**Kick-off memo: Ku-band relay satellite on its own perigee stage**

A television carrier needs communications satellites for geostationary orbit. Each is delivered folded on a solid perigee stage, ready for the bay of a crewed orbiter. The carrier's own engineers run the launch campaign, so they must reach valves and plugs without dismantling the satellite. We build two a year.

**Service**
- 16 channels of 45 W at once, with one spare amplifier for every four.
- Two polarisations on the same ground, about 6° by 3° seen from orbit.
- 2,450 W of solar power at start of life; equipment runs on 28 V.
- Full service through the 72-minute eclipse.

**Launch**
- Folded stack inside a cylinder 3.3 m across and 5.0 m high.
- Satellite up to 2,100 kg at separation; stack up to 6,200 kg.
- 6 g along the stack and 2.5 g across it, together.
- The stack is spun at 50 rpm before release, so it must be balanced.
- No single electrical fault may fire a motor or let propellant out.
- The site crane lifts the fuelled satellite.

**Given interfaces**
- The orbiter's spin table grips a V-shaped lip 1,625 mm across.
- Satellite and stage part at the standard 1,194 mm V-band interface.
- Perigee motor: case 1,576 mm across. Its tapped circles measure 1,540 mm (48 M10), 1,616 mm (24 M6) and 1,628 mm (8 M5).
- Apogee motor: 930 kg, case 935 mm, flange 976 mm, 12 holes on 962 mm.
- The bolt circles of both motors may be out by 0.1% of their diameter.
- Waveguide is WR75.

**Money and shop**
Aim for 50 million dollars a satellite with its stage, launch excluded. We are a small-lot aerospace sheet-metal and machine shop. We have no autoclave, and at two sets a year no casting die or press tool pays for itself.

---

## What the launch and the orbit ask

At 6 g, 1,900 kg of satellite press on the separation ring with 112 kN, or 30 N/mm. At 2.5 g across, with the centre of mass an estimated 0.82 m up, 46.6 kN × 0.82 m / (π × 0.597²) adds 34 N/mm. The joint must hold 64 N/mm.

Sixteen amplifiers take 16 × 105 = 1,680 W. Receivers, control and heaters bring the load to about 1.95 kW.

## Folding 24 m² of cells into a 3.3 m cylinder

| Choice | Alternative at the brief's limits | Why it loses |
|---|---|---|
| Two folding wings, four panels each, 23.8 m² | Cells round a spinning drum, 3.3 × 5.0 m | 51.8 m² of skin shows the sun 1/π of itself: 16.5 m² × 111 W = 1.8 kW |
| Central thrust tube | Posts at the four body corners | They stand 1.27 m from the axis and the ring 0.61 m, so each corner puts 28 kN × 0.66 m = 18.5 kN m into the deck |
| Honeycomb panels, 20 mm | Solid plate of equal stiffness, 10.4 mm | About 470 kg for 17 m², against 75 kg; the satellite would pass 2,100 kg |
| Two reflector shells, one behind the other | Two reflectors side by side | 2 × 1,476 mm overhangs the 2,134 mm body by 409 mm at each end, and needs a second stand |
| One wing drive with a through shaft | A drive for each wing | A second motor, gear and sensor; the price is a shared gear |

## A tube round the apogee motor

The apogee motor is half the satellite's mass, so it hangs inside a 1,000 mm cylinder of 2 mm sheet. Its 976 mm flange passes the 980 mm bore of the knuckle ring from below, with 2 mm all round. A 4 mm cone widens the load path to the separation ring. Four bulkheads tie the tube to the base deck and the walls. Two of them also reach the upper deck, steady the tanks, which stand on the base deck, and carry the wheels and the hoist lugs for the crane.

Four titanium tanks hold 50 litres each at 24 bar. Stress is 2.4 × 265 / (2 × 2.5) = 127 MPa.

## Holding on, then letting go

**Clamp band.** The ring flanks slope 15°, so the band needs 2 × 64 × 0.267 × 607 mm = 20.7 kN. It is drawn to 26 kN. At the row of two 6.2 mm holes the 1.5 × 48 mm strap carries 26,000 / 53.4 = 487 MPa, hence spring steel. Either of two bolts frees it, springs draw the straps clear, and four pushers part the bodies.

**Folded wings.** Two tie rods a wing clamp four panels of about 14.8 kg each, with their fittings. At 6 g and 2.5 g together, which is 6.5 g, the innermost seat sees 29.6 kg × 64 × 0.088 m = 167 N m. A 10 kN clamp on a 76/68 mm seat would stay shut to 10 kN × (76² + 68²) / (8 × 76) = 171 N m, only 2% more. So the disc springs are pressed to 12 kN, which gives 205 N m; if the 2.5 g pulls the panels outward, it takes off 0.7 kN and leaves 193 N m. The springs' force changes by 7 N a kelvin; the 1.5 kN in hand cover 200 K.

**Perigee motor.** A hole circle 0.1% out is 1.6 mm wrong over 1,616 mm. Ordinary 6.6 mm holes give an M6 screw 0.6 mm of room, so the foot ring has 8 mm holes under captive washers. Friction then carries the side load: on bare metal 24 × 12 kN × 0.2 = 58 kN, against 1,960 kg × 2.5 g = 48 kN. If the 6 g pulls, as the clamp band's sum assumes, only (288 − 115) kN × 0.2 = 35 kN would be left, and the joint would slip. So the underside of the adapter's flange is sprayed with rough alumina; at a friction of 0.4 it holds 173 kN × 0.4 = 69 kN.

## Torque for each moving axis

| Axis | Needs | Has |
|---|---|---|
| Wing shaft | About 40 kg m² to 1°/s in 1 s: 0.7 N m, plus friction | Stepper 0.22 N m × 100:1 gear; rated 12, peak 17 N m; couplings 20 N m |
| Wheel pivot | 39 N m s × 0.5°/s = 0.34 N m | 10 N m |
| Momentum wheel | Bearing drag; run-up 39 / 0.06 = 650 s | 0.06 N m |
| Panel hinges | Friction and harness, to be measured | Spring pair, about 1.6 N m folded, 0.75 open |
| Root hinge | The same | One spring, about 0.7 to 0.5 N m, and a damper |
| Pin pullers | 2 × 12 kN × 0.1 = 2.4 kN | 4 kN |

The wing shaft turns only with both wings open and balanced. It runs in a 6003 and a 6002 at the drive, and in two 6805 at each radiator. Cable loops keep the wing links in step.

## Two beams from one dish

The front shell carries a grid that reflects one polarisation and passes the other to the rear shell. It leans 3.3° toward its horn, so both beams fall on one area. Both shells are spheres, each fed by a single turned horn. A sphere can be spun, which an off-axis piece of a paraboloid can't, and single horns save a cluster for each beam.

## Heat and eclipse

Equipment heat, about 1.2 kW, leaves through the north and south faces. Their 5.0 m² of mirrors shed about 1.9 kW at 30 °C (emissivity 0.8). At a solstice the sun adds up to 2.5 m² × 540 W × 0.2 = 0.27 kW to one face with aged mirrors, which leaves 0.68 kW for its 0.6 kW of heat. Heat pipes inside the panels spread the amplifiers' heat. Three batteries of 22 cells hold 3 × 50 Ah × 27.5 V = 4.1 kWh, and an eclipse takes 1.95 × 1.2 = 2.3 kWh.

## Pieces for two sets a year

| Family | Material | Process and what it asks |
|---|---|---|
| Cone, adapter, rear shell, wheel lids | Aluminium 5052-H32 | Spun; round, with generous corners |
| Cylinder, bulkheads, stands, skins | Aluminium 5052-H32 | Laser, rolled or bent; constant thickness |
| Large rings | Aluminium 6061-T6 | Rolled section; the two separation lips are machined after welding |
| Housings, posts, horns, inserts | Aluminium 6061-T6 | Turned |
| Hinge fittings, clamp shoes | Aluminium 7075-T6 | Milled |
| Booms and yokes | Aluminium 6063-T6 | Sawn tube, welded; closed tubes are vented |
| Tank halves; lines | Titanium grade 2 | Spun; bent tube; welded, with unions at the thrusters |
| Shafts, flywheels, balance weights | Stainless steel 304 | Turned or sawn |
| Clamp straps, hinge springs | Stainless spring steel 301 | Laser and rolled; wound |
| Waveguides | Brass C260, copper | Bent tube, painted |
| Front shell, blankets | Fabric | Stretched or cut |

Carbon booms would be lighter and straighter in the sun, but without an autoclave we would have to buy them. Aluminium tube serves the price.

Motors, thrusters, valves, amplifiers, multiplexers, cells, gear, bearings, pin pullers and separation bolts are bought, and so is the spraying of the adapter's flange.

## Leads and lines

Wing current runs along the links with a loop at each hinge, then through a hollow stub shaft and slip ring. Valve drivers and the apogee igniter sit behind a separation switch and a relay. The heated thrusters lie behind a latch valve on that protected supply. The perigee igniter needs both a sequencer and the safe-and-arm unit.

## Building it from the tube outward

1. Weld cone, cylinder and rings; machine the lip; add the motor ring, tapped to the circle measured on its own motor, then the wing drive, base deck and bulkheads.
2. Weld the propellant lines while the bay is open, then fit tanks and wheels.
3. Fill both radiators on the bench, and close the box.
4. Mount antenna and wings, fuel and balance, then lift in the apogee motor from below.
5. Run the stage ring true to the perigee motor, tighten it, lower the satellite and close the band.

For service, the side blankets peel off over hand holes to the fill and helium valves and the side thrusters' unions, and over wider ones to the nearer plugs on the radiators. A port in the earth deck leads to the apogee igniter's plug.

## Check against the brief

| Target | Verdict |
|---|---|
| 16 channels of 45 W, spares | Met: 20 amplifiers |
| Common ground, 6° × 3° | To be tested; 6.5° × 3° expected |
| 2,450 W | Not shown yet: 8 × 330 W = 2,640 W at the cells. Diodes and cables take about 1 V each of the 35 V, which leaves 2,640 × 33 / 35 = 2,489 W, only 1.6% over; the cables' drop has to be worked out from their copper before release. The load is about 1.95 kW. Blankets of 306 W would give 2,448 W before those losses, so I accept the higher price of the stronger ones. Their 9.4 A pass diodes of 12 A |
| 28 V equipment | Met for boards, processors and command units, on a regulated 28 V outlet. Amplifiers, receivers, heaters and heated thrusters see the bus at 24 to 35 V; their orders must ask for that range |
| Eclipse | Met: 57% of the charge used |
| 3.3 × 5.0 m | Met: 2.91 m over the command antenna, 4.49 m high |
| 2,100 and 6,200 kg | Met on estimate: 1,900 and 5,550 kg; to be weighed |
| 6 g and 2.5 g | To be tested; the hand sums hold at the clamp band, at the wing seats and, with a friction of 0.4, under the adapter's sprayed flange. A test must show that grip, and a firing at the wing springs' 12 kN must show that the pins come free and that the foam behind each rod takes its recoil of 31 J |
| 50 rpm balance | To be tested; trim weights are cut on the balancing table |
| No single electrical fault | Met up to separation for the valves and the apogee motor; the perigee motor rests on the bought safe-and-arm unit, to be tested. Missed in orbit: one shorted driver can hold a thruster open until its latch valve is shut. Each thruster valve needs a second switch, on its other lead and with its own command; the circuit, its pins in the firing box's plugs and that command have to be worked out |
| Crane lift | Open until the bulkheads' flanges are stiffened, then to be proof-loaded: two lugs under a spreader bar. From each lug's bulkhead, 15 M5 screws run through the tube into tapped strips. They see up to 9.3 kN / 15 = 0.62 kN each across them at rest. The lug's 0.2 m of offset pulls the end ones with 9.3 kN × 0.2 m × 0.49 m / 1.37 m² = 0.66 kN. I take a safety factor of five for the crane: 3.1 kN across would shear a 4 mm aluminium rivet, while a class 8.8 screw bears about 6.8 kN across and 11 kN along, against 3.3 kN. The 3 mm flange fails: with the web 14.5 mm beside the screws, 3,300 × 14.5 × 6 / (70 × 3²) = 456 MPa, and 5052-H32 breaks at about 230. It needs a stiff bar under the screw heads, out to the bend, and longer screws |
| Motor, table and V-band interfaces | Met: rings of 1,625 and 1,194 mm, and 2.0 mm of room for up to 1.63 mm of scatter at the perigee motor. With a motor ring tapped to the nominal circle, 0.96 mm of scatter would take nearly all of the 1.0 mm of room at the apogee motor, and an occasional flange would need a hole eased. Nobody should cut a loaded motor, so each motor ring is tapped to the circle measured on its own motor |
| WR75 | Met: 19 × 9.5 mm inside |
| Access | Met for the fill valves, 0.1 m behind 110 mm holes. The helium valves lie 0.3 m and the apogee igniter's plug 0.4 m behind holes of that size; if a trial shows that an arm won't pass, these must be widened. Holes of 130 mm in the side panels let an arm in to the plugs of the amplifiers, attitude processors, command units and board boxes, up to 0.5 m from the nearest hole; the reach is to be tried. Missed for the plugs of the regulators, multiplexers and receivers, 0.6 m in and more, which need a side panel off. Their supply and signal leads must be brought to the holes; the extra plugs and the routes have to be worked out. Coaxial leads would lose power on that detour, so their plugs stay put, and the launch kit holds a long spanner for them, its reach to be tried |
| 50 million dollars | Not costed; the bought units have to be quoted and the shop's hours added up before release. Served by tube booms, spherical shells, one wing drive and no dies |

A weak spot stays open: one gear turns both wings, and if it jams, neither follows the sun. The carrier has yet to say whether it takes that; if not, each wing needs its own drive. Another, until its test: the adapter's friction margin is 1.4 if the 6 g pulls, and rests on a coefficient of 0.4 under its sprayed flange. The board driver chips are commercial types and need radiation screening or replacement.

The model that follows has no second valve switches, no leads brought to the arm holes, no screened driver chips and no bars on the hoisting flanges. I hold back its release for these four, and until the cables' drop and the cost are worked out.

design.py (build123d, millimetres) builds the pieces and their assembly, and ends with product, the parts list, where each made piece names the folder of its shop programs. Its other words: bodies: what moves as one, the first standing still; joins: how the copies of a body hold; joints: a tree, each at 0 in the pose drawn; stops: copies that meet at the end of a range; couples: gears, screws, belts and cables; followers: pushed along until they touch; springs: their two ends; cables: drawn only; order: each copy with the way it comes from, and how far; show: about six seconds of the product at work; limbs: a latch, tab or flap that bends as part of its piece; yearly: how many are made in a year; spec: the ratings, loads, sizes and flows of such a product; drives: what moves each axis; balances: it walks, flies, swims or balances. Part 1 of 6:

FILE: design.py
"""Z is the spin axis and, on station, yaw; y is pitch (the wing shaft, south at -y); x is roll (east at +x).
The north and west halves are the south and east halves turned half round z, which balances the spin."""

import math
from itertools import cycle
from typing import NamedTuple

from build123d import *


# Limit loads: 6 g along z and 2.5 g across it, which together give 64 N/mm round the clamp ring. All threads are fitted with locking compound.

EAST, WEST, NORTH, SOUTH, UP, DOWN = (1, 0, 0), (-1, 0, 0), (0, 1, 0), (0, -1, 0), (0, 0, 1), (0, 0, -1)
STANDING, HANGING = (Align.CENTER, Align.CENTER, Align.MIN), (Align.CENTER, Align.CENTER, Align.MAX)
COARSE = {3: 0.5, 4: 0.7, 5: 0.8, 6: 1, 8: 1.25, 10: 1.5, 12: 1.75, 16: 2, 24: 3}  # ISO 261
CLEAR = {3: 3.4, 4: 4.5, 5: 5.5, 6: 6.6}  # ISO 273 medium
LOOSE_CLEAR = {5: 5.8, 6: 7, 10: 12}  # ISO 273 coarse, on large bolt circles
WIDE_CLEAR = {5: 7, 6: 8}  # under large washers, on the two forward bolt circles of the perigee motor
LARGE_WASHER = {5: (15, 1), 6: (18, 1.6)}  # ISO 10673 type L, captive on its screw: outside, thickness
CAP_HEAD = {3: (5.5, 2.5), 4: (7, 3), 5: (8.5, 4), 6: (10, 5), 8: (13, 6), 10: (16, 8)}  # ISO 4762 head and key
RIVET_HOLE, CLINCH_HOLE = 4.1, 6.4
BOND = 0.1  # glue line
DRILL_POINT = 0.3  # of its diameter, at 118 degrees
BEARINGS = {"6002": (15, 32, 9, 20.4), "6003": (17, 35, 10, 22.8), "6805": (25, 37, 7, 28.8), "6900": (10, 22, 6, 13.8)}  # ISO 15, and the inner ring's shoulder


class Bore(NamedTuple):
    """A drilled, reamed or tapped hole. The depth of a blind tapped hole is that of its thread."""
    at: tuple
    along: tuple
    d: float
    depth: float
    kind: str = "drill"
    blind: bool = False


class Turned(NamedTuple):
    """Steps along z from start: (diameter, end) or (diameter, end, diameter there). Grooves: (diameter, from, to). Threads: (diameter, pitch, from, to)."""
    start: float
    outside: list
    inside: list = []
    grooves: list = []
    threads: list = []
    bores: list = []
    edge: float = 0.5


class Fold(NamedTuple):
    """A flange on the edge from a to b. Legs: (bend angle, flat length). Holes: (leg, out from the bend, along the edge, diameter)."""
    a: tuple
    b: tuple
    legs: list
    holes: list = []
    taper: float = 0


class Plate(NamedTuple):
    """Sheet with an anticlockwise outline, (x, y) or (x, y, radius of the arc to there); round holes (x, y, diameter); windows (x, y, length, width, corner)."""
    t: float
    outline: list
    holes: list = []
    windows: list = []
    folds: list = []
    radius: float = 0


class Sandwich(NamedTuple):
    """A honeycomb panel: tapped inserts, plain spools, through holes, inserts potted in its edges (x, y, facing), cuts in the core alone, and solid pads for the hold posts."""
    corners: tuple
    inserts: list = []
    spools: list = []
    holes: list = []
    edges: list = []
    cuts: list = []
    pads: list = []


class Rolled(NamedTuple):
    """A shell rolled from sheet, with holes (azimuth, height, diameter); its arc runs clockwise from the seam."""
    inner: float
    t: float
    height: float
    holes: list = []
    seam: float = 0
    arc: float = 360


class Hoop(NamedTuple):
    """A ring rolled from an extruded section (r, z), over an arc that is centred on x."""
    section: list
    bores: list = []
    arc: float = 360


class Spun(NamedTuple):
    """A spun shell: the line of its inside (r, z[, radius of the arc to there]), and the radius of its corners."""
    t: float
    line: list
    corner: float = 0
    bores: list = []


class Sawn(NamedTuple):
    """A length of stock section along z."""
    section: dict
    length: float
    bores: list = []
    mitre: float = 0


class Piped(NamedTuple):
    """A tube that is bent past its corners; w of a box section lies toward the first bend."""
    section: dict
    corners: list
    radius: float


class Housed(NamedTuple):
    """A bought unit in a case with a foot at each end, and its sockets (x, y) on top."""
    length: float
    width: float
    height: float
    ports: list = []


def sin(degrees):
    return math.sin(math.radians(degrees))


def cos(degrees):
    return math.cos(math.radians(degrees))


def polar(r, azimuth, *z):
    return (r * cos(azimuth), r * sin(azimuth), *z)


def sag(radius, reach):
    return radius - math.sqrt(radius**2 - reach**2)


def spaced(count, first=0):
    return [first + k * 360 / count for k in range(count)]


def either(size):
    return (-size, size)


def twice(points):
    """The points, and the same turned half round."""
    return [*points, *((-x, -y, *rest) for x, y, *rest in points)]


def rectangle(x0, y0, x1, y1):
    return [(x0, y0), (x1, y0), (x1, y1), (x0, y1)]


def disc(r):
    return [(r, 0), (0, r, r), (-r, 0, r), (0, -r, r), (r, 0, r)]


def bolt_circle(r, azimuths, z, along, *hole):
    return [Bore(polar(r, a, z), along, *hole) for a in azimuths]


def radial(r, azimuths, z, *hole):
    return [Bore(polar(r, a, z), polar(-1, a, 0), *hole) for a in azimuths]


def frame(origin, x_dir, z_dir):
    return Plane(origin=origin, x_dir=x_dir, z_dir=z_dir).location


def point(at, *offset):
    return tuple((at * Pos(*offset)).position)


def heading(at, way):
    return tuple(round(b - a, 6) for a, b in zip(point(at, 0, 0, 0), point(at, *way)))


def leg_frames(plate, fold):
    """For each leg of a flange: where its bend starts, the bend's axis, and where its flat starts (x outward, y along the edge, z through the sheet)."""
    (ax, ay), (bx, by) = fold.a, fold.b
    start, found = frame((ax, ay, 0), (by - ay, ax - bx, 0), UP), []
    for angle, length in fold.legs:
        lift = plate.t + plate.radius if angle > 0 else -plate.radius
        flat = start * Pos(0, 0, lift) * Rot(0, -angle, 0) * Pos(0, 0, -lift)
        found.append((start, Axis(point(start, 0, 0, lift), heading(start, SOUTH if angle > 0 else NORTH)), flat))
        start = flat * Pos(length, 0, 0)
    return found


def flange_holes(plate, fold):
    """The holes of a flange, on the face that continues the sheet's underside."""
    legs = leg_frames(plate, fold)
    return [legs[leg][2] * Pos(out, along, 0) for leg, out, along, _ in fold.holes]


def hat(seat, t, crown, height, brim, length, rivets=()):
    """A hat section whose brims lie tangent on a drum of radius seat, and the radius at which its crown then lies."""
    x = 0
    for _ in range(6):
        legs, holes = [(90, height), (math.degrees(math.asin(x / seat)) - 90, brim)], [(1, brim / 2, along, RIVET_HOLE) for along in rivets]
        plate = Plate(t, rectangle(-crown / 2, 0, crown / 2, length), radius=t,
                      folds=[Fold((crown / 2, 0), (crown / 2, length), legs, holes), Fold((-crown / 2, length), (-crown / 2, 0), legs, holes)])
        x, _, z = point(leg_frames(plate, plate.folds[0])[1][2], brim / 2, 0, t)
    return plate, z + math.sqrt(seat**2 - x**2)


def pipe_legs(pipe):
    """For each straight of a bent tube: where it starts (z along it), its length, and the axis and angle of the bend after it."""
    corners = [Vector(corner) for corner in pipe.corners]
    ways = [(b - a).normalized() for a, b in zip(corners, corners[1:])]
    at, legs = frame(corners[0], ways[0].cross(ways[1]).cross(ways[0]), ways[0]), []
    for corner, way, onward in zip(corners[1:], ways, ways[1:]):
        angle, normal = way.get_angle(onward), way.cross(onward).normalized()
        length = (corner - at.position).length - pipe.radius * math.tan(math.radians(angle) / 2)
        axis = Axis(at.position + way * length + normal.cross(way) * pipe.radius, normal)
        legs.append((at, length, axis, angle))
        at = Pos(axis.position) * Location((0, 0, 0), tuple(normal), angle) * Pos(-axis.position) * at * Pos(0, 0, length)
    return [*legs, (at, (corners[-1] - at.position).length, None, 0)]


def feet(unit, x=0, y=0):
    return [(x + reach, y) for reach in either(unit.length / 2 + FOOT_REACH)]


def on_drum(at, base):
    """Azimuth and height above base of a place."""
    x, y, z = at.position
    return math.degrees(math.atan2(y, x)), z - base


HALVES = [Rot(0, 0, 0), Rot(0, 0, 180)]
FLIP = Rot(0, 180, 0)

# ---------------------------------------------------------------- body
BODY_X, BODY_Y, BODY_Z = 2134, 1524, 1702
BASE_Z = 1880  # lower edge of the side walls, above the lip of the perigee nozzle
BLANKET = 3
SKIN, CORE = 0.5, 19
PANEL = CORE + 2 * SKIN
RADIATOR_X, RADIATOR_Y = BODY_X / 2 - BLANKET, BODY_Y / 2
INNER_X, INNER_Y = 1030, RADIATOR_Y - PANEL
BASE_DECK_Z, EARTH_DECK_Z = 1916, 3360  # their inner faces
EARTH_TOP_Z = EARTH_DECK_Z + PANEL
SHAFT_Z = 3265  # wing shaft
INSERT_D = 16
INSERT = Turned(0, [(INSERT_D, CORE)], bores=[Bore((0, 0, CORE), DOWN, 5, CORE, "tap")], edge=0.3)
SPOOL = INSERT._replace(bores=[Bore((0, 0, CORE), DOWN, CLEAR[5], CORE)])
FOOT_T, FOOT_REACH, PORT_H = 5, 9, 8  # feet and sockets of bought units

# ---------------------------------------------------------------- aft ring: the 1194 (47 inch) V-band interface, 1215 over its lip, with a flank of 15 degrees
SPLIT_Z = 1810
LIP_R, LIP_TIP, LIP_ROOT, RING_WEB_R, RING_BORE_R = 607.5, 5.7, 8.5, 597, 588
CONE_T = 4
RING_TOP = BASE_DECK_Z - PANEL - CONE_T - SPLIT_Z
RING_BOLT_R, RING_BOLTS, RING_FLANGE_R, RING_FLANGE_T = 620, spaced(16, 11.25), 631, 6
LEDGE_R, LEDGE_Z, LEDGE_T = 560, 20, 8  # the separation springs push on this ledge
SWITCH_R, SWITCH_AZIMUTH, SWITCH_H, SWITCH_LEAD_Z = 572, -120, 28, 1990
LINK_AZIMUTH, LINK_Z, LINK_NOSE = -105, SPLIT_Z - 6, 6  # the connector that pulls apart at separation
AFT_RING = Hoop(
    [(RING_BORE_R, 0), (LIP_R, 0), (LIP_R, LIP_TIP), (RING_WEB_R, LIP_ROOT), (RING_WEB_R, RING_TOP - RING_FLANGE_T), (RING_FLANGE_R, RING_TOP - RING_FLANGE_T),
     (RING_FLANGE_R, RING_TOP), (RING_BORE_R, RING_TOP), (RING_BORE_R, LEDGE_Z + LEDGE_T), (LEDGE_R, LEDGE_Z + LEDGE_T), (LEDGE_R, LEDGE_Z), (RING_BORE_R, LEDGE_Z)],
    bolt_circle(RING_BOLT_R, RING_BOLTS, RING_TOP, DOWN, CLEAR[5], RING_FLANGE_T) + bolt_circle(SWITCH_R, [*spaced(2, SWITCH_AZIMUTH), LINK_AZIMUTH], LEDGE_Z, UP, 12, LEDGE_T, "tap"))

# ---------------------------------------------------------------- thrust tube and bulkheads
CYLINDER_R, CYLINDER_T, CYLINDER_Z = 500, 2, 2094
RING_FIT_R = CYLINDER_R - CYLINDER_T - BOND
KNUCKLE_Z, KNUCKLE_T, KNUCKLE_R, KNUCKLE_LAP, CONE_HOLE_R, CONE_FOOT_R = 2064, 12, 534, 14, 490, 585
CONE_DEPTH = KNUCKLE_Z - (BASE_DECK_Z - PANEL)
CONE_AT = Pos(0, 0, KNUCKLE_Z - CONE_T) * FLIP
CONE_ANGLE = math.degrees(math.atan2(CONE_FOOT_R - CYLINDER_R + CYLINDER_T, CONE_DEPTH))
BASE_CONE = Spun(CONE_T, [(CONE_HOLE_R, 0), (CYLINDER_R - CYLINDER_T, 0), (CONE_FOOT_R, CONE_DEPTH), (RING_FLANGE_R, CONE_DEPTH)], 8,
                 bolt_circle(RING_BOLT_R, RING_BOLTS, CONE_DEPTH, DOWN, CLEAR[5], CONE_T) + radial(548, spaced(2, -SWITCH_AZIMUTH), CONE_AT.position.Z - SWITCH_LEAD_Z, 20, 26))
# the ring frame takes the cone's inward kick of 30 N/mm; it laps the cone, and its upstand lifts the cylinder's seam clear of the knuckle
_corner = CYLINDER_R - CYLINDER_T + CONE_T * math.tan(math.radians(45 - CONE_ANGLE / 2)) + BOND
_toe_r = _corner + KNUCKLE_LAP * math.tan(math.radians(CONE_ANGLE))
KNUCKLE_RING = Hoop([(CONE_HOLE_R, 0), (_corner, 0), (_toe_r, -KNUCKLE_LAP), (_toe_r + 5, -KNUCKLE_LAP), (_toe_r + 5, 0), (KNUCKLE_R, 0), (KNUCKLE_R, KNUCKLE_T), (CYLINDER_R, KNUCKLE_T),
                     (CYLINDER_R, CYLINDER_Z - KNUCKLE_Z), (CYLINDER_R - CONE_T, CYLINDER_Z - KNUCKLE_Z), (CYLINDER_R - CONE_T, KNUCKLE_T), (CONE_HOLE_R, KNUCKLE_T)])
SPLIT_ARC = 356  # a ring that must fit in or on a rolled shell is left open, and springs to it
MOTOR_RING_Z, MOTOR_RING_H, MOTOR_RING_R, MOTOR_BOLT_R, GASKET_T = 2530, 20, 471, 481, 2
MOTOR_BOLTS, MOTOR_RING_SCREWS = spaced(12, 15), spaced(32, 5.625)  # each ring is tapped to the bolt circle measured on its own motor
MOTOR_RING = Hoop(rectangle(MOTOR_RING_R, 0, RING_FIT_R - BOND, MOTOR_RING_H),
                  bolt_circle(MOTOR_BOLT_R, MOTOR_BOLTS, MOTOR_RING_H, DOWN, 6, MOTOR_RING_H, "tap") + radial(RING_FIT_R, MOTOR_RING_SCREWS, MOTOR_RING_H / 2, 6, 16, "tap", True), SPLIT_ARC)
APOGEE_R, APOGEE_FLANGE_R, APOGEE_FLANGE_T, APOGEE_LIP_Z, APOGEE_TOP_Z = 467.5, 488, 8, 1700, 3160  # STAR 37XFP
MOTOR_GASKET = Plate(GASKET_T, disc(APOGEE_FLANGE_R), [(0, 0, 2 * MOTOR_RING_R), *((*polar(MOTOR_BOLT_R, a), LOOSE_CLEAR[6]) for a in MOTOR_BOLTS)])
TOP_RING_H, TOP_RING_LEG, TOP_RING_T, TOP_RIVET_Z = 28, 3, 8, 10
TOP_RING_Z, TOP_BOLT_R, TOP_BOLTS, TOP_RIVETS = EARTH_DECK_Z - TOP_RING_H, 483, spaced(8, 22.5), spaced(8, 11.25)
TOP_RING = Hoop([(RING_FIT_R - TOP_RING_LEG, 0), (RING_FIT_R, 0), (RING_FIT_R, TOP_RING_H), (MOTOR_RING_R, TOP_RING_H), (MOTOR_RING_R, TOP_RING_H - TOP_RING_T),
                 (RING_FIT_R - TOP_RING_LEG, TOP_RING_H - TOP_RING_T)],
                bolt_circle(TOP_BOLT_R, TOP_BOLTS, TOP_RING_H, DOWN, 5, TOP_RING_T, "tap") + radial(RING_FIT_R, TOP_RIVETS, TOP_RIVET_Z, RIVET_HOLE, TOP_RING_LEG), SPLIT_ARC)
WEB_T, WEB_BEND, FLANGE_H = 3, 3, 32
WEB_SET = WEB_T + WEB_BEND
STRINGER_Z, STRINGER_L, STRINGER_T = 2100, 1090, 1.5
STRINGER, STRINGER_R = hat(CYLINDER_R, STRINGER_T, 26, 16, 24, STRINGER_L, range(25, STRINGER_L, 260))
STRINGERS = [Rot(0, 0, a) * frame((STRINGER_R, 0, STRINGER_Z), SOUTH, WEST) for a in spaced(4, 45)]

TANK_R, TANK_T, TANK_X, TANK_SPREAD, TANK_HOLE = 265, 2.5, 760, 300, 36  # 24 bar gives 127 MPa
WEB_Y = FLANGE_H / 2 - WEB_T / 2  # middle of the east bulkhead's web
TANK_YS = [WEB_Y + y for y in either(TANK_SPREAD)]
BOSS_H, BOSS_D, BOSS_SCREW, BOSS_PORT_Z, PIPE_D, SOCKET = 50, 42, 14, 28, 6.35, 10
TANK_Z = BASE_DECK_Z + BOSS_H + TANK_R - sag(TANK_R, TANK_HOLE / 2)
TANK_TOP_Z = 2 * TANK_Z - BASE_DECK_Z
CLEAT_LEG, CLEAT_T, CLEAT_L, CLEAT_HOLE, STRUT_SPREAD = 30, 3, 500, 18, 190
CLEAT_RIVETS = [TANK_X + x for x in (-230, -115, 0, 115, 230)]
WHEEL_X, WHEEL_Z, PEDESTAL_GAP, PEDESTAL_T, PEDESTAL_SCREW = 765, 2950, 126, 14, 60
PEDESTAL_XS = [WHEEL_X + x for x in either((PEDESTAL_GAP + PEDESTAL_T) / 2)]
WHEEL_RIB_H, WHEEL_RIB_RIVETS = 50, [TANK_X + x for x in (-230, -140, 140, 230)]  # two angles behind the web carry the wheel from flange to flange
CAGE_X, CAGE_REACH = WHEEL_X + 40, 125  # posts that end the wheel's tilt
HOIST_X, HOIST_W, HOIST_ZS, HOIST_EYE_Z, HOIST_T = 700, 60, (3292, 3316, 3340), 3425, 6  # a sling from the two lugs lifts the fuelled satellite
HOIST_BOLTS = [(HOIST_X + x, z, CLEAR[6]) for x in either(HOIST_W / 4) for z in HOIST_ZS]
HOIST_LUG = Plate(HOIST_T, [(-HOIST_W / 2, HOIST_ZS[0] - 14 - HOIST_EYE_Z), (HOIST_W / 2, HOIST_ZS[0] - 14 - HOIST_EYE_Z), *disc(HOIST_W / 2)[:3]],
                  [(0, 0, 24), *((x - HOIST_X, z - HOIST_EYE_Z, d) for x, z, d in HOIST_BOLTS)])
TIE_ZS, POST_SCREW = (2145, 3085), 52
TUBE_SCREW_ZS, SIDE_SCREW_ZS, WEB_SCREW_ZS = range(2145, 3140, 70), range(2130, 3200, 340), (2480, 2815)
WALL_SCREW_ZS = sorted([*WEB_SCREW_ZS, *(z + dz for z in TIE_ZS for dz in either(POST_SCREW))])
WIDE_FOOT_XS, WIDE_HEAD_XS, NARROW_FOOT_X = (690, 960), (620, 930), 678
LATCH_XS, LATCH_H, TEE_REACH = (824, 856, 888, 920), 70, 16  # valves of the aft, upper, lower and heated thrusters
TEE_Z, HEATED_X, HEATED_Z, WAY_Z = BASE_DECK_Z + BOSS_PORT_Z + LATCH_H + TEE_REACH, 995, 2700, 2680  # where lines and leads pass the bulkhead


def pan_flange(a, b, places, d):
    """A bulkhead's flange, with holes at the given places along the axis that it runs on."""
    k = int(a[0] == b[0])
    return Fold(a, b, [(90, FLANGE_H - WEB_SET)], [(0, FLANGE_H / 2 - WEB_SET, abs(p - k * BASE_DECK_Z - a[k]), d) for p in places])


def bulkhead(outer, height, corner, foot, head, wall, holes, windows):
    x0, x1, top = CYLINDER_R + WEB_SET, outer - WEB_SET, height - WEB_SET
    p = [(640, WEB_SET), (outer - corner, WEB_SET), (x1, corner), (x1, height - corner), (outer - corner, top), (CYLINDER_R + corner, top), (x0, height - 2 * corner), (x0, 190), (545, 175)]
    folds = [pan_flange(p[6], p[7], TUBE_SCREW_ZS, CLEAR[5] if head else RIVET_HOLE), pan_flange(p[0], p[1], foot, CLEAR[5]), pan_flange(p[2], p[3], wall, CLINCH_HOLE)]
    return Plate(WEB_T, p, [(x, z - BASE_DECK_Z, d) for x, z, d in holes], [(x, z - BASE_DECK_Z, *size) for x, z, *size in windows],
                 folds + [pan_flange(p[4], p[5], head, CLINCH_HOLE)] * bool(head), WEB_BEND)


WIDE_BULKHEAD = bulkhead(
    INNER_X, EARTH_DECK_Z - BASE_DECK_Z, 22, WIDE_FOOT_XS, WIDE_HEAD_XS, SIDE_SCREW_ZS,
    [(TANK_X, BASE_DECK_Z + BOSS_PORT_Z, 16), *((x, TEE_Z, 20) for x in LATCH_XS[:3]), (HEATED_X, HEATED_Z, 20), (TANK_X, 2230, 260), (TANK_X, WAY_Z, 160), (TANK_X, 3200, 160), *HOIST_BOLTS,
     *((x, WHEEL_Z + z, RIVET_HOLE) for x in WHEEL_RIB_RIVETS for z in either(PEDESTAL_SCREW)),
     *((x, TANK_TOP_Z - CLEAT_HOLE, RIVET_HOLE) for x in CLEAT_RIVETS), *((x, WHEEL_Z + z, CLEAR[5]) for x in PEDESTAL_XS for z in either(PEDESTAL_SCREW)),
     *((CAGE_X, WHEEL_Z + z, CLEAR[5]) for z in either(CAGE_REACH))], [])
NARROW_BULKHEAD = bulkhead(INNER_Y, 1290, 22, [NARROW_FOOT_X], [], WALL_SCREW_ZS, [], [(620, 2900, 130, 490, 50), (620, 2370, 130, 190, 50)])
WIDE_AT = frame((0, FLANGE_H / 2, BASE_DECK_Z), EAST, SOUTH)

# the wing drive's support is a channel that crosses the cylinder as a chord
CHORD_T, CHORD_H, CHORD_FLANGE, CHORD_EAR, CHORD_ANGLE, DRIVE_BOLT_R, DRIVE_BOLTS, DRIVE_PILOT = 2, 124, 45, 30, 42, 53, spaced(4, 45), 50
_ear_r = math.sqrt(RING_FIT_R**2 - (CHORD_EAR / 2) ** 2)
CHORD_X = _ear_r * sin(CHORD_ANGLE) - CHORD_EAR / 2 * cos(CHORD_ANGLE) - 2 * CHORD_T * sin(CHORD_ANGLE)
CHORD_Y = -_ear_r * cos(CHORD_ANGLE) - CHORD_EAR / 2 * sin(CHORD_ANGLE) - 2 * CHORD_T * (1 - cos(CHORD_ANGLE))
CHORD_ENDS = [((s * CHORD_X, -s * CHORD_H / 2), (s * CHORD_X, s * CHORD_H / 2)) for s in (1, -1)]
CHORD_SIDES = [((s * (CHORD_X - 10), s * CHORD_H / 2), (-s * (CHORD_X - 10), s * CHORD_H / 2)) for s in (1, -1)]
CHORD = Plate(CHORD_T, [*CHORD_ENDS[0], *CHORD_SIDES[0], *CHORD_ENDS[1], *CHORD_SIDES[1]], [(0, 0, DRIVE_PILOT + 0.3), *((*polar(DRIVE_BOLT_R, a), CLINCH_HOLE) for a in DRIVE_BOLTS)], radius=CHORD_T,
              folds=[*(Fold(a, b, [(CHORD_ANGLE, CHORD_EAR)], [(0, CHORD_EAR / 2, u, RIVET_HOLE) for u in range(14, CHORD_H, 32)]) for a, b in CHORD_ENDS),
                     *(Fold(a, b, [(90, CHORD_FLANGE)]) for a, b in CHORD_SIDES)])
CHORD_AT = frame((0, CHORD_Y, SHAFT_Z), WEST, NORTH)
DRIVE_AT = CHORD_AT * Pos(0, 0, CHORD_T)
STRINGER_RIVETS = [at * hole * FLIP for at in STRINGERS for fold in STRINGER.folds for hole in flange_holes(STRINGER, fold)]
# the wide bulkheads carry the crane's lift, so they are screwed to the tube; the narrow ones are riveted
BULKHEAD_SCREWS, BULKHEAD_RIVETS = ([Rot(0, 0, a) * WIDE_AT * hole * Pos(0, 0, WEB_T) for a in spaced(2, first) for hole in flange_holes(WIDE_BULKHEAD, WIDE_BULKHEAD.folds[0])] for first in (0, 90))
NUT_STRIP_T, NUT_STRIP_END = 6, 10  # each strip takes three screws inside the tube, and leaves room for the apogee motor's flange
NUT_STRIP = Sawn({"type": "rect", "w": 12, "h": NUT_STRIP_T}, 2 * TUBE_SCREW_ZS.step + 2 * NUT_STRIP_END,
                 [Bore((0, NUT_STRIP_T / 2, NUT_STRIP_END + k * TUBE_SCREW_ZS.step), SOUTH, 5, NUT_STRIP_T, "tap") for k in range(3)])
CHORD_RIVETS = [CHORD_AT * hole * Pos(0, 0, CHORD_T) for fold in CHORD.folds for hole in flange_holes(CHORD, fold)]
LEAD_AZIMUTH, GROMMET_HOLE, GROMMET_GROOVE, GROMMET_LIP = 30, 24, 3.6, 1.2
LEAD_HOLES = [*either(LEAD_AZIMUTH), *either(180 - LEAD_AZIMUTH)]
CYLINDER = Rolled(CYLINDER_R - CYLINDER_T, CYLINDER_T, EARTH_DECK_Z - CYLINDER_Z, [
    *((*on_drum(at, CYLINDER_Z), RIVET_HOLE) for at in STRINGER_RIVETS + BULKHEAD_RIVETS + CHORD_RIVETS),
    *((*on_drum(at, CYLINDER_Z), CLEAR[5]) for at in BULKHEAD_SCREWS),
    *((a, TOP_RING_Z + TOP_RIVET_Z - CYLINDER_Z, RIVET_HOLE) for a in TOP_RIVETS),
    *((a, MOTOR_RING_Z + MOTOR_RING_H / 2 - CYLINDER_Z, CLEAR[6]) for a in MOTOR_RING_SCREWS),
    *((a, SHAFT_Z - CYLINDER_Z, GROMMET_HOLE) for a in (*either(90), *LEAD_HOLES))], seam=67.5)

# ---------------------------------------------------------------- hydrazine system
TANK_HALF = Spun(TANK_T, [(TANK_HOLE / 2, TANK_R - TANK_T - math.sqrt((TANK_R - TANK_T) ** 2 - (TANK_HOLE / 2) ** 2)), (TANK_R - TANK_T, TANK_R - TANK_T, TANK_R - TANK_T)])
VANE_R, VANE_W, VANE_POLE = TANK_R - TANK_T - BOND, 28, 260  # in weightlessness the liquid creeps along this ring to the outlet
_pole = math.sqrt(VANE_R**2 - VANE_POLE**2)
TANK_VANE = Plate(1, [(-_pole, -VANE_POLE), (_pole, -VANE_POLE), (VANE_R, 0, VANE_R), (_pole, VANE_POLE, VANE_R), (-_pole, VANE_POLE), (-VANE_R, 0, VANE_R), (-_pole, -VANE_POLE, VANE_R)], [(0, 0, 2 * (VANE_R - VANE_W))])
TANK_BOSS = Turned(0, [(BOSS_D, BOSS_H), (TANK_HOLE - 0.2, BOSS_H + TANK_T)], edge=0.3, bores=[
    Bore((0, 0, BOSS_H + TANK_T), DOWN, 14, 28, blind=True), Bore((0, BOSS_D / 2, BOSS_PORT_Z), SOUTH, PIPE_D + 0.05, BOSS_D / 2 - 2, blind=True),
    *(Bore((x, 0, 0), UP, 5, 13, "tap", True) for x in either(BOSS_SCREW))])
STRUT_RUN = (STRUT_SPREAD - BOSS_SCREW, TANK_SPREAD - WEB_T / 2 - CLEAT_HOLE)
STRUT_SPAN, STRUT_END, STRUT_T = math.hypot(*STRUT_RUN), 8, 2
TANK_STRUT = Sawn({"type": "channel", "w": 16, "h": 10, "wall": STRUT_T}, STRUT_SPAN + 2 * STRUT_END, [Bore((0, 0, STRUT_END + z), NORTH, CLEAR[5], STRUT_T) for z in (0, STRUT_SPAN)])
TANK_CLEAT = Sawn({"type": "angle", "w": CLEAT_LEG, "h": CLEAT_LEG, "wall": CLEAT_T}, CLEAT_L,
                  [Bore((0, CLEAT_HOLE, CLEAT_L / 2 + x - TANK_X), EAST, RIVET_HOLE, CLEAT_T) for x in CLEAT_RIVETS]
                  + [Bore((CLEAT_HOLE, 0, CLEAT_L / 2 + x), NORTH, CLEAR[5], CLEAT_T) for x in either(STRUT_SPREAD)])
WHEEL_RIB = Sawn({"type": "angle", "w": WHEEL_RIB_H, "h": CLEAT_LEG, "wall": CLEAT_T}, CLEAT_L,
                 [Bore((0, CLEAT_HOLE, CLEAT_L / 2 + x - TANK_X), EAST, d, CLEAT_T) for xs, d in ((WHEEL_RIB_RIVETS, RIVET_HOLE), (PEDESTAL_XS, CLEAR[5])) for x in xs])
HEADER_Y, HEADER_Z, HEADER_X, HEADER_L, HEADER_D, FILTER_D, STUB_D = 60, BASE_DECK_Z + BOSS_PORT_Z, 800, 200, 16, 34, 8
CLAMP_X, CLAMP_REACH, FILL_X = 955, 22, 982
HEADER = Sawn({"type": "tube", "d": HEADER_D, "wall": 2}, HEADER_L, [Bore((0, HEADER_D / 2, x - HEADER_X), SOUTH, STUB_D + 0.1, 4) for x in (*LATCH_XS, FILL_X)])
PIPE_SPANS = [abs(y - HEADER_Y) - FILTER_D / 2 - BOSS_D / 2 + 2 * SOCKET for y in TANK_YS]
LINE_TUBE, LINE_BEND = {"type": "tube", "d": PIPE_D, "wall": 0.7}, 20  # 1/4 inch line
LONG_PIPE, SHORT_PIPE = (Sawn(LINE_TUBE, span) for span in PIPE_SPANS)
THRUSTER_SCREW, THRUSTER_HOLE, THRUSTER_BACK, UNION_L, NOZZLE_HOLE = 24, 28, 68, 8, 50
SIDE_THRUSTERS = [(y, z) for ys, z in ((350, 2860), (550, 2610)) for y in either(ys)]
AFT_THRUSTERS = [(620, y) for y in either(420)]
HEATED_REACH, HEATED_TEE_Y = 150, 640
HEATED_THRUSTERS = [(x, HEATED_Z + dz) for x in either(HEATED_X) for dz in either(HEATED_REACH)]  # either side of the centre of mass on station; they fire in opposite pairs
HAND_HOLE, IGNITER_PORT = 110, (260, 280)  # to the apogee igniter's plug
SERVICE_PORTS = [(130, 2030, HAND_HOLE), *((y, 2500, HAND_HOLE) for y in either(240)), *((y, 2700, 200) for y in either(380)),  # to the fill valves, the helium valves and the thrusters' unions
                 *((y, z, 130) for reach, z in ((640, 2190), (560, 2780), (640, 3080)) for y in either(reach))]  # for an arm, to the nearer plugs on the radiators
CLIP_H, RISER_XS, AFT_LINE_Z = 90, (945, 970), 1995
RISER_YS = {way: WEB_Y + way * (WEB_T / 2 + CLIP_H) for way in (1, -1)}
LINE_CLIPS = [*((x, z, way) for way in (1, -1) for x, z in ((RISER_XS[0], 2400), (RISER_XS[1], 2400), (RISER_XS[0], 2780))), (HEATED_X, 2400, 1), (HEATED_X, 2630, 1)]


def side_line(k, way):
    """From a tee up the bulkhead and along the side panel, to the upper (0) or the lower (1) thruster."""
    x, riser, y, (reach, z) = LATCH_XS[k + 1], RISER_XS[k], RISER_YS[way], SIDE_THRUSTERS[2 * k + 1]
    return Piped(LINE_TUBE, [(x, HEADER_Y + way * TEE_REACH, TEE_Z), (x, y, TEE_Z), (riser, y, TEE_Z + riser - x), (riser, y, z), (RISER_XS[0], way * reach, z),
                             (INNER_X + PANEL - THRUSTER_BACK, way * reach, z)], LINE_BEND)


def aft_line(way):
    (x, reach), y = AFT_THRUSTERS[1], RISER_YS[way]
    return Piped(LINE_TUBE, [(LATCH_XS[0], HEADER_Y + way * TEE_REACH, TEE_Z), (LATCH_XS[0], y, TEE_Z), (x, y, AFT_LINE_Z), (x, way * reach, AFT_LINE_Z),
                             (x, way * reach, BASE_DECK_Z - PANEL + THRUSTER_BACK)], LINE_BEND)


def heated_line(way):
    """To the tee between two heated thrusters; the west one passes the bulkhead."""
    return Piped(LINE_TUBE, [(LATCH_XS[3], HEADER_Y, HEADER_Z + LATCH_H), (LATCH_XS[3], HEADER_Y, 2130), (HEATED_X, RISER_YS[1], 2220), (HEATED_X, RISER_YS[1], HEATED_Z),
                             (HEATED_X, way * (HEATED_TEE_Y - TEE_REACH), HEATED_Z)], LINE_BEND)


THRUSTER_LINES = {f"{name} {length} line": line for way, length in ((1, "short"), (-1, "long")) for name, line in (("Upper", side_line(0, way)), ("Lower", side_line(1, way)), ("Aft", aft_line(way)))}
HEATED_LINES = {"East heated line": heated_line(1), "West heated line": heated_line(-1)}
LINES = THRUSTER_LINES | HEATED_LINES | {
    "Heated branch": Piped(LINE_TUBE, [(TEE_REACH, 0, 0), (HEATED_REACH, 0, 0), (HEATED_REACH, 0, RADIATOR_Y - THRUSTER_BACK - HEATED_TEE_Y)], LINE_BEND)}
FOIL_T, THERMOSTAT_D, THERMOSTAT_H, TANK_HEATER_D = 0.4, 16, 8, 200
TANK_HEATER_AT = Rot(135, 0, 0) * Pos(0, 0, TANK_R)  # low on the outboard side, under the liquid

# ---------------------------------------------------------------- wing
PANEL_W, PANEL_H, PANEL_Z, WING_Y = 1850, 1610, 1890, -1060
PITCH, HINGE_GAP, ELBOW_Z = 44, 30, 2290
LINK_YS = [WING_Y + PANEL / 2 + PITCH * k for k in range(5, -1, -1)]  # inner boom, yoke, four panels
LOW_HINGE_Z, HIGH_HINGE_Z, ROOT_Z = PANEL_Z - HINGE_GAP, PANEL_Z + PANEL_H + HINGE_GAP, SHAFT_Z - PITCH / 2
HINGE_W, LEAF_L, STOP, EAR_R, EAR_T, FAR_EAR_T, EAR_BACK, EAR_TIP, EAR_CHAMFER = 64, 70, 8, 12, 7, 10, 12, 10, 4  # hinge fittings
LEAF_NEAR, LEAF_FAR, GUSSET = (PITCH - CORE) / 2, (PITCH + CORE) / 2, 12
BALL_W, RACE_D, RACE_W, HINGE_PIN, HINGE_HOLE = 8, 16, 5, 8, 8.05  # GE8 spherical plain bearing
HINGE_SHIM = 2  # the shim is peeled and the arbor faced to suit each fitting, which takes up 2 either way in the span of a link
TONGUE_X, DOWEL_R, LATCH_PIN, LATCH_NOTCH = -EAR_T - HINGE_SHIM - BALL_W / 2, 12, 3, 2
BOOM_X = 106.5  # outer side of the boom's hinge fittings
ROOT_BACK, ROOT_SCREW, ROOT_SINK, ROOT_PILOT, CABLE_BORE = 35, 42, 7, 15, 10


def fork_bores(x, way):
    """The holes of a fork whose outer face lies at x and looks along way."""
    return [Bore((x, 0, 0), (-way, 0, 0), HINGE_HOLE, EAR_T, "ream"), Bore((x - way * (HINGE_W - FAR_EAR_T), 0, 0), (-way, 0, 0), HINGE_PIN, FAR_EAR_T, "tap"),
            Bore((x, DOWEL_R, 0), (-way, 0, 0), 2.97, 5, "ream", True), Bore((x + way * TONGUE_X, LEAF_FAR, 0), SOUTH, 6, CORE, "tap")]


FORK_BORES = fork_bores(0, 1)
TONGUE_BORES = [Bore((TONGUE_X + EAR_T / 2, 0, 0), WEST, RACE_D - 0.03, EAR_T, "ream")]
ROOT_BORES = fork_bores(BOOM_X, 1) + fork_bores(-BOOM_X, -1) + [
    *(Bore((x, PITCH / 2, -ROOT_BACK), UP, d, ROOT_BACK + STOP) for x, d in ((-ROOT_SCREW, CLEAR[6]), (0, CABLE_BORE), (ROOT_SCREW, CLEAR[6]))),
    Bore((0, PITCH / 2, -ROOT_BACK), UP, ROOT_PILOT, 4, "counterbore"), *(Bore((x, PITCH / 2, STOP), DOWN, 11, ROOT_SINK, "counterbore") for x in either(ROOT_SCREW))]
FORK_EAR = [(LEAF_NEAR, -EAR_BACK), (LEAF_NEAR, STOP), (EAR_CHAMFER - EAR_TIP, STOP), (-EAR_TIP, STOP - EAR_CHAMFER), (-EAR_TIP, EAR_CHAMFER - EAR_BACK), (EAR_CHAMFER - EAR_TIP, -EAR_BACK)]
GUSSET_Z = -math.sqrt((EAR_R + GUSSET) ** 2 - (GUSSET - LEAF_NEAR) ** 2)
TONGUE_EAR = [(-LEAF_NEAR, GUSSET_Z), (*polar(EAR_R, math.degrees(math.atan2(GUSSET_Z, GUSSET - LEAF_NEAR))), -GUSSET), (EAR_R, 0, EAR_R), (0, EAR_R, EAR_R), (-EAR_R, 0, EAR_R),
              (-EAR_R, -STOP), (-LEAF_FAR, -STOP), (-LEAF_FAR, GUSSET_Z)]
ARBOR_L = HINGE_W - FAR_EAR_T - EAR_T - HINGE_SHIM - BALL_W
ARBOR = Turned(0, [(18, ARBOR_L)], [(8.2, ARBOR_L)])
WIRE, COIL_R, COIL_PITCH, SPRING_LEG, SPRING_X = 2, LEAF_NEAR - 1, 2.1, 27, -52.8
HINGE_TURNS, HINGE_PRELOAD, ROOT_TURNS, ROOT_PRELOAD = 15.5, 340, 15.25, 300  # a pair gives 1.6 N m folded and 0.75 N m open
PULLEY_T, PULLEY_RIM, SYNC_X, SYNC_D, SYNC_R, SYNC_BALL, TURNBUCKLE_L = 8, 3, 5, 2, 17.25, 4, 55  # a ball, swaged on the cable, lies in a pocket of each pulley, under its rims
PULLEY, ROOT_PULLEY = (
    Turned(0, [(30, 2), (2 * (r + PULLEY_RIM), PULLEY_T)], [(8.2, PULLEY_T)], [(2 * r - SYNC_D, SYNC_X - 1.1, SYNC_X + 1.1)], edge=0.3,
           bores=[Bore((DOWEL_R, 0, 0), UP, 3.05, PULLEY_T, "ream"), *radial(r + PULLEY_RIM, [0], SYNC_X, SYNC_BALL, PULLEY_RIM + SYNC_BALL / 2, "ream", True)])
    for r in (SYNC_R, 2 * SYNC_R))
DAMPER_D, DAMPER_HUB_D, DAMPER_L = 56, 30, 18
BOOM_TUBE = {"type": "box", "w": 67, "h": 22, "wall": 1.4, "r": 1.4}
TUBE_X, TIP_X = BOOM_X - HINGE_W / 2, (PANEL_W - HINGE_W) / 2
TUBE_VENTS = [Bore((0, BOOM_TUBE["h"] / 2, 300), SOUTH, 6, BOOM_TUBE["wall"])]  # lets the air out of each tube that welds or fittings close at both ends
INNER_BOOM = Sawn(BOOM_TUBE, ROOT_Z - ELBOW_Z - 2 * HINGE_GAP, TUBE_VENTS)
RUNG, RUNG_ZS = Sawn({**BOOM_TUBE, "w": 2 * TUBE_X - BOOM_TUBE["w"]}, 60), (2420, 2780)
YOKE_ROOT, YOKE_SOCKET, YOKE_TUBE = Sawn(BOOM_TUBE, 360), Sawn(BOOM_TUBE, 220), {**BOOM_TUBE, "w": 40}
YOKE_ANGLE, YOKE_ARM_Z, YOKE_BEAM_Z, YOKE_RUNG_Z = 46, 2640, 3425, 2610  # the arms start high, so that the boom's loop clears them
YOKE_ARM = Sawn(YOKE_TUBE, (TIP_X - TUBE_X - BOOM_TUBE["w"]) / sin(YOKE_ANGLE), TUBE_VENTS, 90 - YOKE_ANGLE)
YOKE_BEAM = Sawn(YOKE_TUBE, 2 * TIP_X - BOOM_TUBE["w"], TUBE_VENTS)
SHEAVE_R, SHEAVE_W, SHEAVE_Y, FAIRLEAD_W, FAIRLEAD_T, FAIRLEAD_L, FAIRLEAD_AXLE = 13, 9.5, 15, 25, 19, 60, (8, 12)  # sheaves lead the yoke's loop from the elbow out to the panel's edge
FAIRLEAD = Sawn({"type": "rect", "w": FAIRLEAD_W, "h": FAIRLEAD_T}, FAIRLEAD_L, [Bore((FAIRLEAD_AXLE[0] - FAIRLEAD_W / 2, FAIRLEAD_T / 2, FAIRLEAD_AXLE[1]), SOUTH, 5, FAIRLEAD_T, "tap")])
FAIRLEADS = [Pos(-TUBE_X - (BOOM_TUBE["w"] + FAIRLEAD_W) / 2, LINK_YS[1], 2530),  # on the side of a root, and in the mouth of a socket
             Pos(-TIP_X - (BOOM_TUBE["w"] - FAIRLEAD_W) / 2 + BOOM_TUBE["wall"] + BOND, LINK_YS[1], PANEL_Z + PANEL_H - YOKE_SOCKET.length - FAIRLEAD_L / 2)]
SHEAVE_AXLES = [at * Pos(FAIRLEAD_AXLE[0] - FAIRLEAD_W / 2, 0, FAIRLEAD_AXLE[1]) for at in FAIRLEADS]
CUP_D, CUP_FLANGE, CUP_BORE, CONE_D, CONE_H = 76, 84, 58, 68, 2.5
HOLD_CUP = Turned(-PITCH / 2, [(CUP_D, PANEL / 2), (CUP_FLANGE, PANEL / 2 + 1.5), (CUP_D, PITCH / 2), (CONE_D, PITCH / 2 + CONE_H, CONE_D - 3)],
                  [(CONE_D + 0.1, CONE_H - PITCH / 2 + 0.3, CONE_D - 3.2), (CUP_BORE, PITCH / 2 + CONE_H)], edge=0.3)
PULL_Z, PULL_PIN, PULL_REACH, PULL_STROKE, PULLER_L, PULLER_THREAD, PULLER_NOSE, HEAD_D, HEAD_TOP, ROD_D, ROD_TIP = 25, 10, 45, 32, 100, 16, 12, 54, 42, 20, 22
RELEASE_HEAD = Turned(-PITCH / 2, [*HOLD_CUP.outside[:2], (HEAD_D, HEAD_TOP)], [HOLD_CUP.inside[0], (CUP_BORE, -4), (ROD_D + 3, HEAD_TOP)], edge=0.3, bores=[
    Bore((HEAD_D / 2, 0, PULL_Z), WEST, PULLER_THREAD, PULLER_NOSE + 1, "tap", True), Bore((HEAD_D / 2, 0, PULL_Z), WEST, PULL_PIN + 0.1, HEAD_D, "ream")])
POST_L = -LINK_YS[2] - PITCH / 2 - RADIATOR_Y
POST_FOOT, POST_FOOT_D, POST_BORE, POST_ROOF, POST_SCREWS, ROD_GUIDE = 8, 124, 66, 112, spaced(8), 25
HOLD_POST = Turned(0, [(POST_FOOT_D, POST_FOOT), (CUP_D, POST_L), (CONE_D, POST_L + CONE_H, CONE_D - 3)], [(POST_BORE, POST_ROOF), (ROD_GUIDE + 0.1, POST_L + CONE_H)], edge=0.3,
                   bores=bolt_circle(POST_SCREW, POST_SCREWS, POST_FOOT, DOWN, CLEAR[5], POST_FOOT))
PAD_TAPS = [a for a in POST_SCREWS if a % 180 != 90]  # the other two screws go on into the bulkhead
POST_PAD = Turned(0, [(POST_FOOT_D, CORE)], [(CUP_D, CORE)], edge=0.3,
                  bores=bolt_circle(POST_SCREW, PAD_TAPS, CORE, DOWN, 5, CORE, "tap") + bolt_circle(POST_SCREW, either(90), CORE, DOWN, CLEAR[5], CORE))
DISC_D, DISC_BORE, DISC_FITTED, DISCS = 50, 25.4, 3.25, 6  # DIN 2093 A 50, 3 thick and 4.1 free; the stack gives 12 kN, which changes by 7 N a kelvin
ROD_SEAT, ROD_EYE = POST_ROOF - DISCS * DISC_FITTED, POST_L + 3 * PITCH + PITCH / 2 + PULL_Z
# a jack in the tapped tip compresses the disc springs until the pin slides through the eye
TIE_ROD = Turned(ROD_SEAT - 8, [(34, ROD_SEAT), (ROD_GUIDE, POST_L), (ROD_D, ROD_EYE + ROD_TIP)], edge=1,
                 bores=[Bore((ROD_D / 2, 0, ROD_EYE), WEST, PULL_PIN + 0.1, ROD_D, "ream"), Bore((0, 0, ROD_EYE + ROD_TIP), DOWN, 8, 8, "tap", True)])
SNUBBERS = [(x, z) for x in either(670) for z in (PANEL_Z + 20, PANEL_Z + PANEL_H - 20)]  # they keep the folded stack from rocking on its hold-downs
SNUBBER_D, SNUBBER_PAD_T, SNUBBER_SQUEEZE = 24, 3, 0.5
SNUBBER_POST_L, SNUBBER_L = (gap - SNUBBER_PAD_T + SNUBBER_SQUEEZE for gap in (-LINK_YS[2] - PANEL / 2 - RADIATOR_Y, PITCH - PANEL))
SNUBBER_POST = Turned(-14, [(5, 0), (SNUBBER_D, SNUBBER_POST_L)], grooves=[(3.8, -2, 0)], threads=[(5, COARSE[5], -14, -2)])
SNUBBER_BLOCK = Sawn({"type": "round", "d": SNUBBER_D}, SNUBBER_L)
SNUBBER_PAD = Plate(SNUBBER_PAD_T, disc(SNUBBER_D / 2))
ELBOW_SNUBBERS, ELBOW_SQUEEZE = [(x, ELBOW_Z + 50) for x in either(56)], 0.1  # they steady the folded elbow between the radiator and the first panel, and are cut to suit
BOOM_SNUBBER, YOKE_SNUBBER = (Sawn(SNUBBER_BLOCK.section, gap - BOOM_TUBE["h"] / 2 - SNUBBER_PAD_T + ELBOW_SQUEEZE) for gap in (-LINK_YS[0] - RADIATOR_Y, PITCH - PANEL / 2))
CELL_T, CELL_EDGE, CELL_GAP, CELL_COLUMNS = 0.5, 6, 6, 12
CELL_BANDS = [(CELL_EDGE, TIE_ZS[0] - PANEL_Z, 2), (TIE_ZS[0] - PANEL_Z, TIE_ZS[1] - PANEL_Z, 6), (TIE_ZS[1] - PANEL_Z, PANEL_H - CELL_EDGE, 3)]  # from, to, rows of cell circuits
DIODE_BOX, DIODE_XS, DIODE_Z = (50, 60, 9), (780, 710), 2700  # on the back of each panel, over a hole for the cells' leads


def solar_panel(ends):
    return Sandwich((-PANEL_W / 2, 0, PANEL_W / 2, PANEL_H), holes=[*((0, z - PANEL_Z, CUP_D + 2 * BOND) for z in TIE_ZS), *((x, DIODE_Z - PANEL_Z, 10) for x in DIODE_XS)],
                    cuts=[(x, y, 2 * (HINGE_W + BOND), 2 * (LEAF_L - HINGE_GAP)) for x in either(PANEL_W / 2) for y in ends])


SOLAR_PANEL, TIP_PANEL = solar_panel((0, PANEL_H)), solar_panel((0,))

# ---------------------------------------------------------------- wing drive: 1.8 degree stepper, 100:1 strain wave gear, one shaft through the body
SPLINE_D, SPLINE_BOLT_R, SPLINE_BOLTS, FLEX_BOLT_R, FLEX_BOLTS, POT_SCREW, DRIVE_RATIO = 85, 38, spaced(6), 15.5, spaced(4), 27, 100
SPLINE_Z, PLATE_Z, CUP_Z, STATOR_Z, STATOR_L, CUP_END, FLEX_Z = 56, 70, 80, 92, 26, 153, 22
HUB_BEARING_ZS, ROTOR_BEARING_ZS, LEAD_Z, PIN_ZS = (2, 140), (75, 126), 122, (-19, 176)
TUBE_SPIGOT, SPRING_PIN, POT_T = 14.95, 4, 10
WAVE_T, WAVE_ZS = 1, (133, 149)  # wave washers preload the bearings of rotor and shaft
FLEX_TAPS = bolt_circle(FLEX_BOLT_R, FLEX_BOLTS, FLEX_Z, UP, 3, 7, "tap")

OUTPUT_HOUSING = Turned(-CHORD_T, [(DRIVE_PILOT, 0), (120, 6), (92, SPLINE_Z + 3)], [(30, 2), (35, 12), (66, SPLINE_Z), (SPLINE_D + 0.04, SPLINE_Z + 3)],
                        bores=bolt_circle(DRIVE_BOLT_R, DRIVE_BOLTS, 6, DOWN, CLEAR[5], 6) + bolt_circle(SPLINE_BOLT_R, SPLINE_BOLTS, SPLINE_Z, DOWN, 4, 12, "tap", True))
HUB_SHAFT = Turned(-30, [(TUBE_SPIGOT, -8), (17, 12), (22, 16), (40, FLEX_Z), (17, HUB_BEARING_ZS[1]), (15, CUP_END + POT_T), (15, CUP_END + POT_T + 1, TUBE_SPIGOT), (TUBE_SPIGOT, 187)],
                   bores=bolt_circle(FLEX_BOLT_R, FLEX_BOLTS, 16, UP, CLEAR[3], 6) + [Bore((0, TUBE_SPIGOT / 2, z), SOUTH, SPRING_PIN, TUBE_SPIGOT) for z in PIN_ZS], edge=0.4)
BEARING_PLATE = Turned(PLATE_Z - 3, [(92, CUP_Z), (57.95, CUP_Z + 2)], [(SPLINE_D + 0.04, PLATE_Z), (33, ROTOR_BEARING_ZS[0]), (37, CUP_Z + 2)],
                       bores=bolt_circle(SPLINE_BOLT_R, SPLINE_BOLTS, CUP_Z, DOWN, CLEAR[4], CUP_Z - PLATE_Z), edge=0.4)
MOTOR_CUP = Turned(CUP_Z, [(92, CUP_Z + 6), (66, CUP_END)], [(58, STATOR_Z + STATOR_L), (50, ROTOR_BEARING_ZS[1]), (37, WAVE_ZS[0] + WAVE_T), (32, WAVE_ZS[1] + WAVE_T), (27, CUP_END)],
                   bores=bolt_circle(SPLINE_BOLT_R, SPLINE_BOLTS, CUP_Z, UP, CLEAR[4], 6) + bolt_circle(POT_SCREW, either(90), CUP_END, DOWN, 3, 7, "tap", True) + radial(33, (0, 180), LEAD_Z, 6.6, 9))
ROTOR_SHAFT = Turned(SPLINE_Z + 1, [(24.06, PLATE_Z - 1), (25, CUP_Z + 2), (28, STATOR_Z + STATOR_L), (31, 122), (28.6, ROTOR_BEARING_ZS[1]), (25, WAVE_ZS[0])], [(19, WAVE_ZS[0])], edge=0.3)
STUB_BOLT_R, STUB_BOLTS, SLIP_BOLT_R, SLIP_BOLTS, STUB_BEARING_ZS, STUB_END, SLOT_W, SLOT_DEPTH = 41, spaced(4, 45), 29, spaced(4), (-33, -7), -56, 8, 7
STUB_FACE, SLIP_Z, SLIP_END, STUB_SPIGOT = -LINK_YS[0] - PITCH / 2 - ROOT_BACK - RADIATOR_Y, -62, -134, 48
STUB_BODY, NUT_BORE = 68, 47  # the bore takes the KM5 nut's socket, 45 across
STUB_HOUSING = Turned(SLIP_Z, [(STUB_BODY, -PANEL - 5), (96, -PANEL), (STUB_SPIGOT, 0)], [(NUT_BORE, STUB_BEARING_ZS[0]), (37, -26), (33, STUB_BEARING_ZS[1]), (37, 0)],
                      bores=bolt_circle(STUB_BOLT_R, STUB_BOLTS, -PANEL, DOWN, CLEAR[5], 5) + bolt_circle(SLIP_BOLT_R, SLIP_BOLTS, SLIP_Z, UP, 4, 10, "tap", True))
STUB_SHAFT = Turned(STUB_END, [(22, -45), (25, 0), (28.6, 1), (100, STUB_FACE), (ROOT_PILOT - 0.04, STUB_FACE + 3)], [(CABLE_BORE, STUB_FACE + 3)], [(22.6, -35, -32)], [(25, 1.5, -45, -35)],
                    bolt_circle(ROOT_SCREW, (0, 180), STUB_FACE, DOWN, 6, STUB_FACE - 1, "tap"), edge=0.4)
STUB_SPACER = Turned(-26, [(28.6, STUB_BEARING_ZS[1])], [(25.1, STUB_BEARING_ZS[1])], edge=0.3)  # faced to suit, for the preload
COUPLING_L, PIN_SET = 56, 11  # a bellows at each end lets a tube lie 2 out of line
TUBE_END_Y = RADIATOR_Y + SLIP_END - COUPLING_L
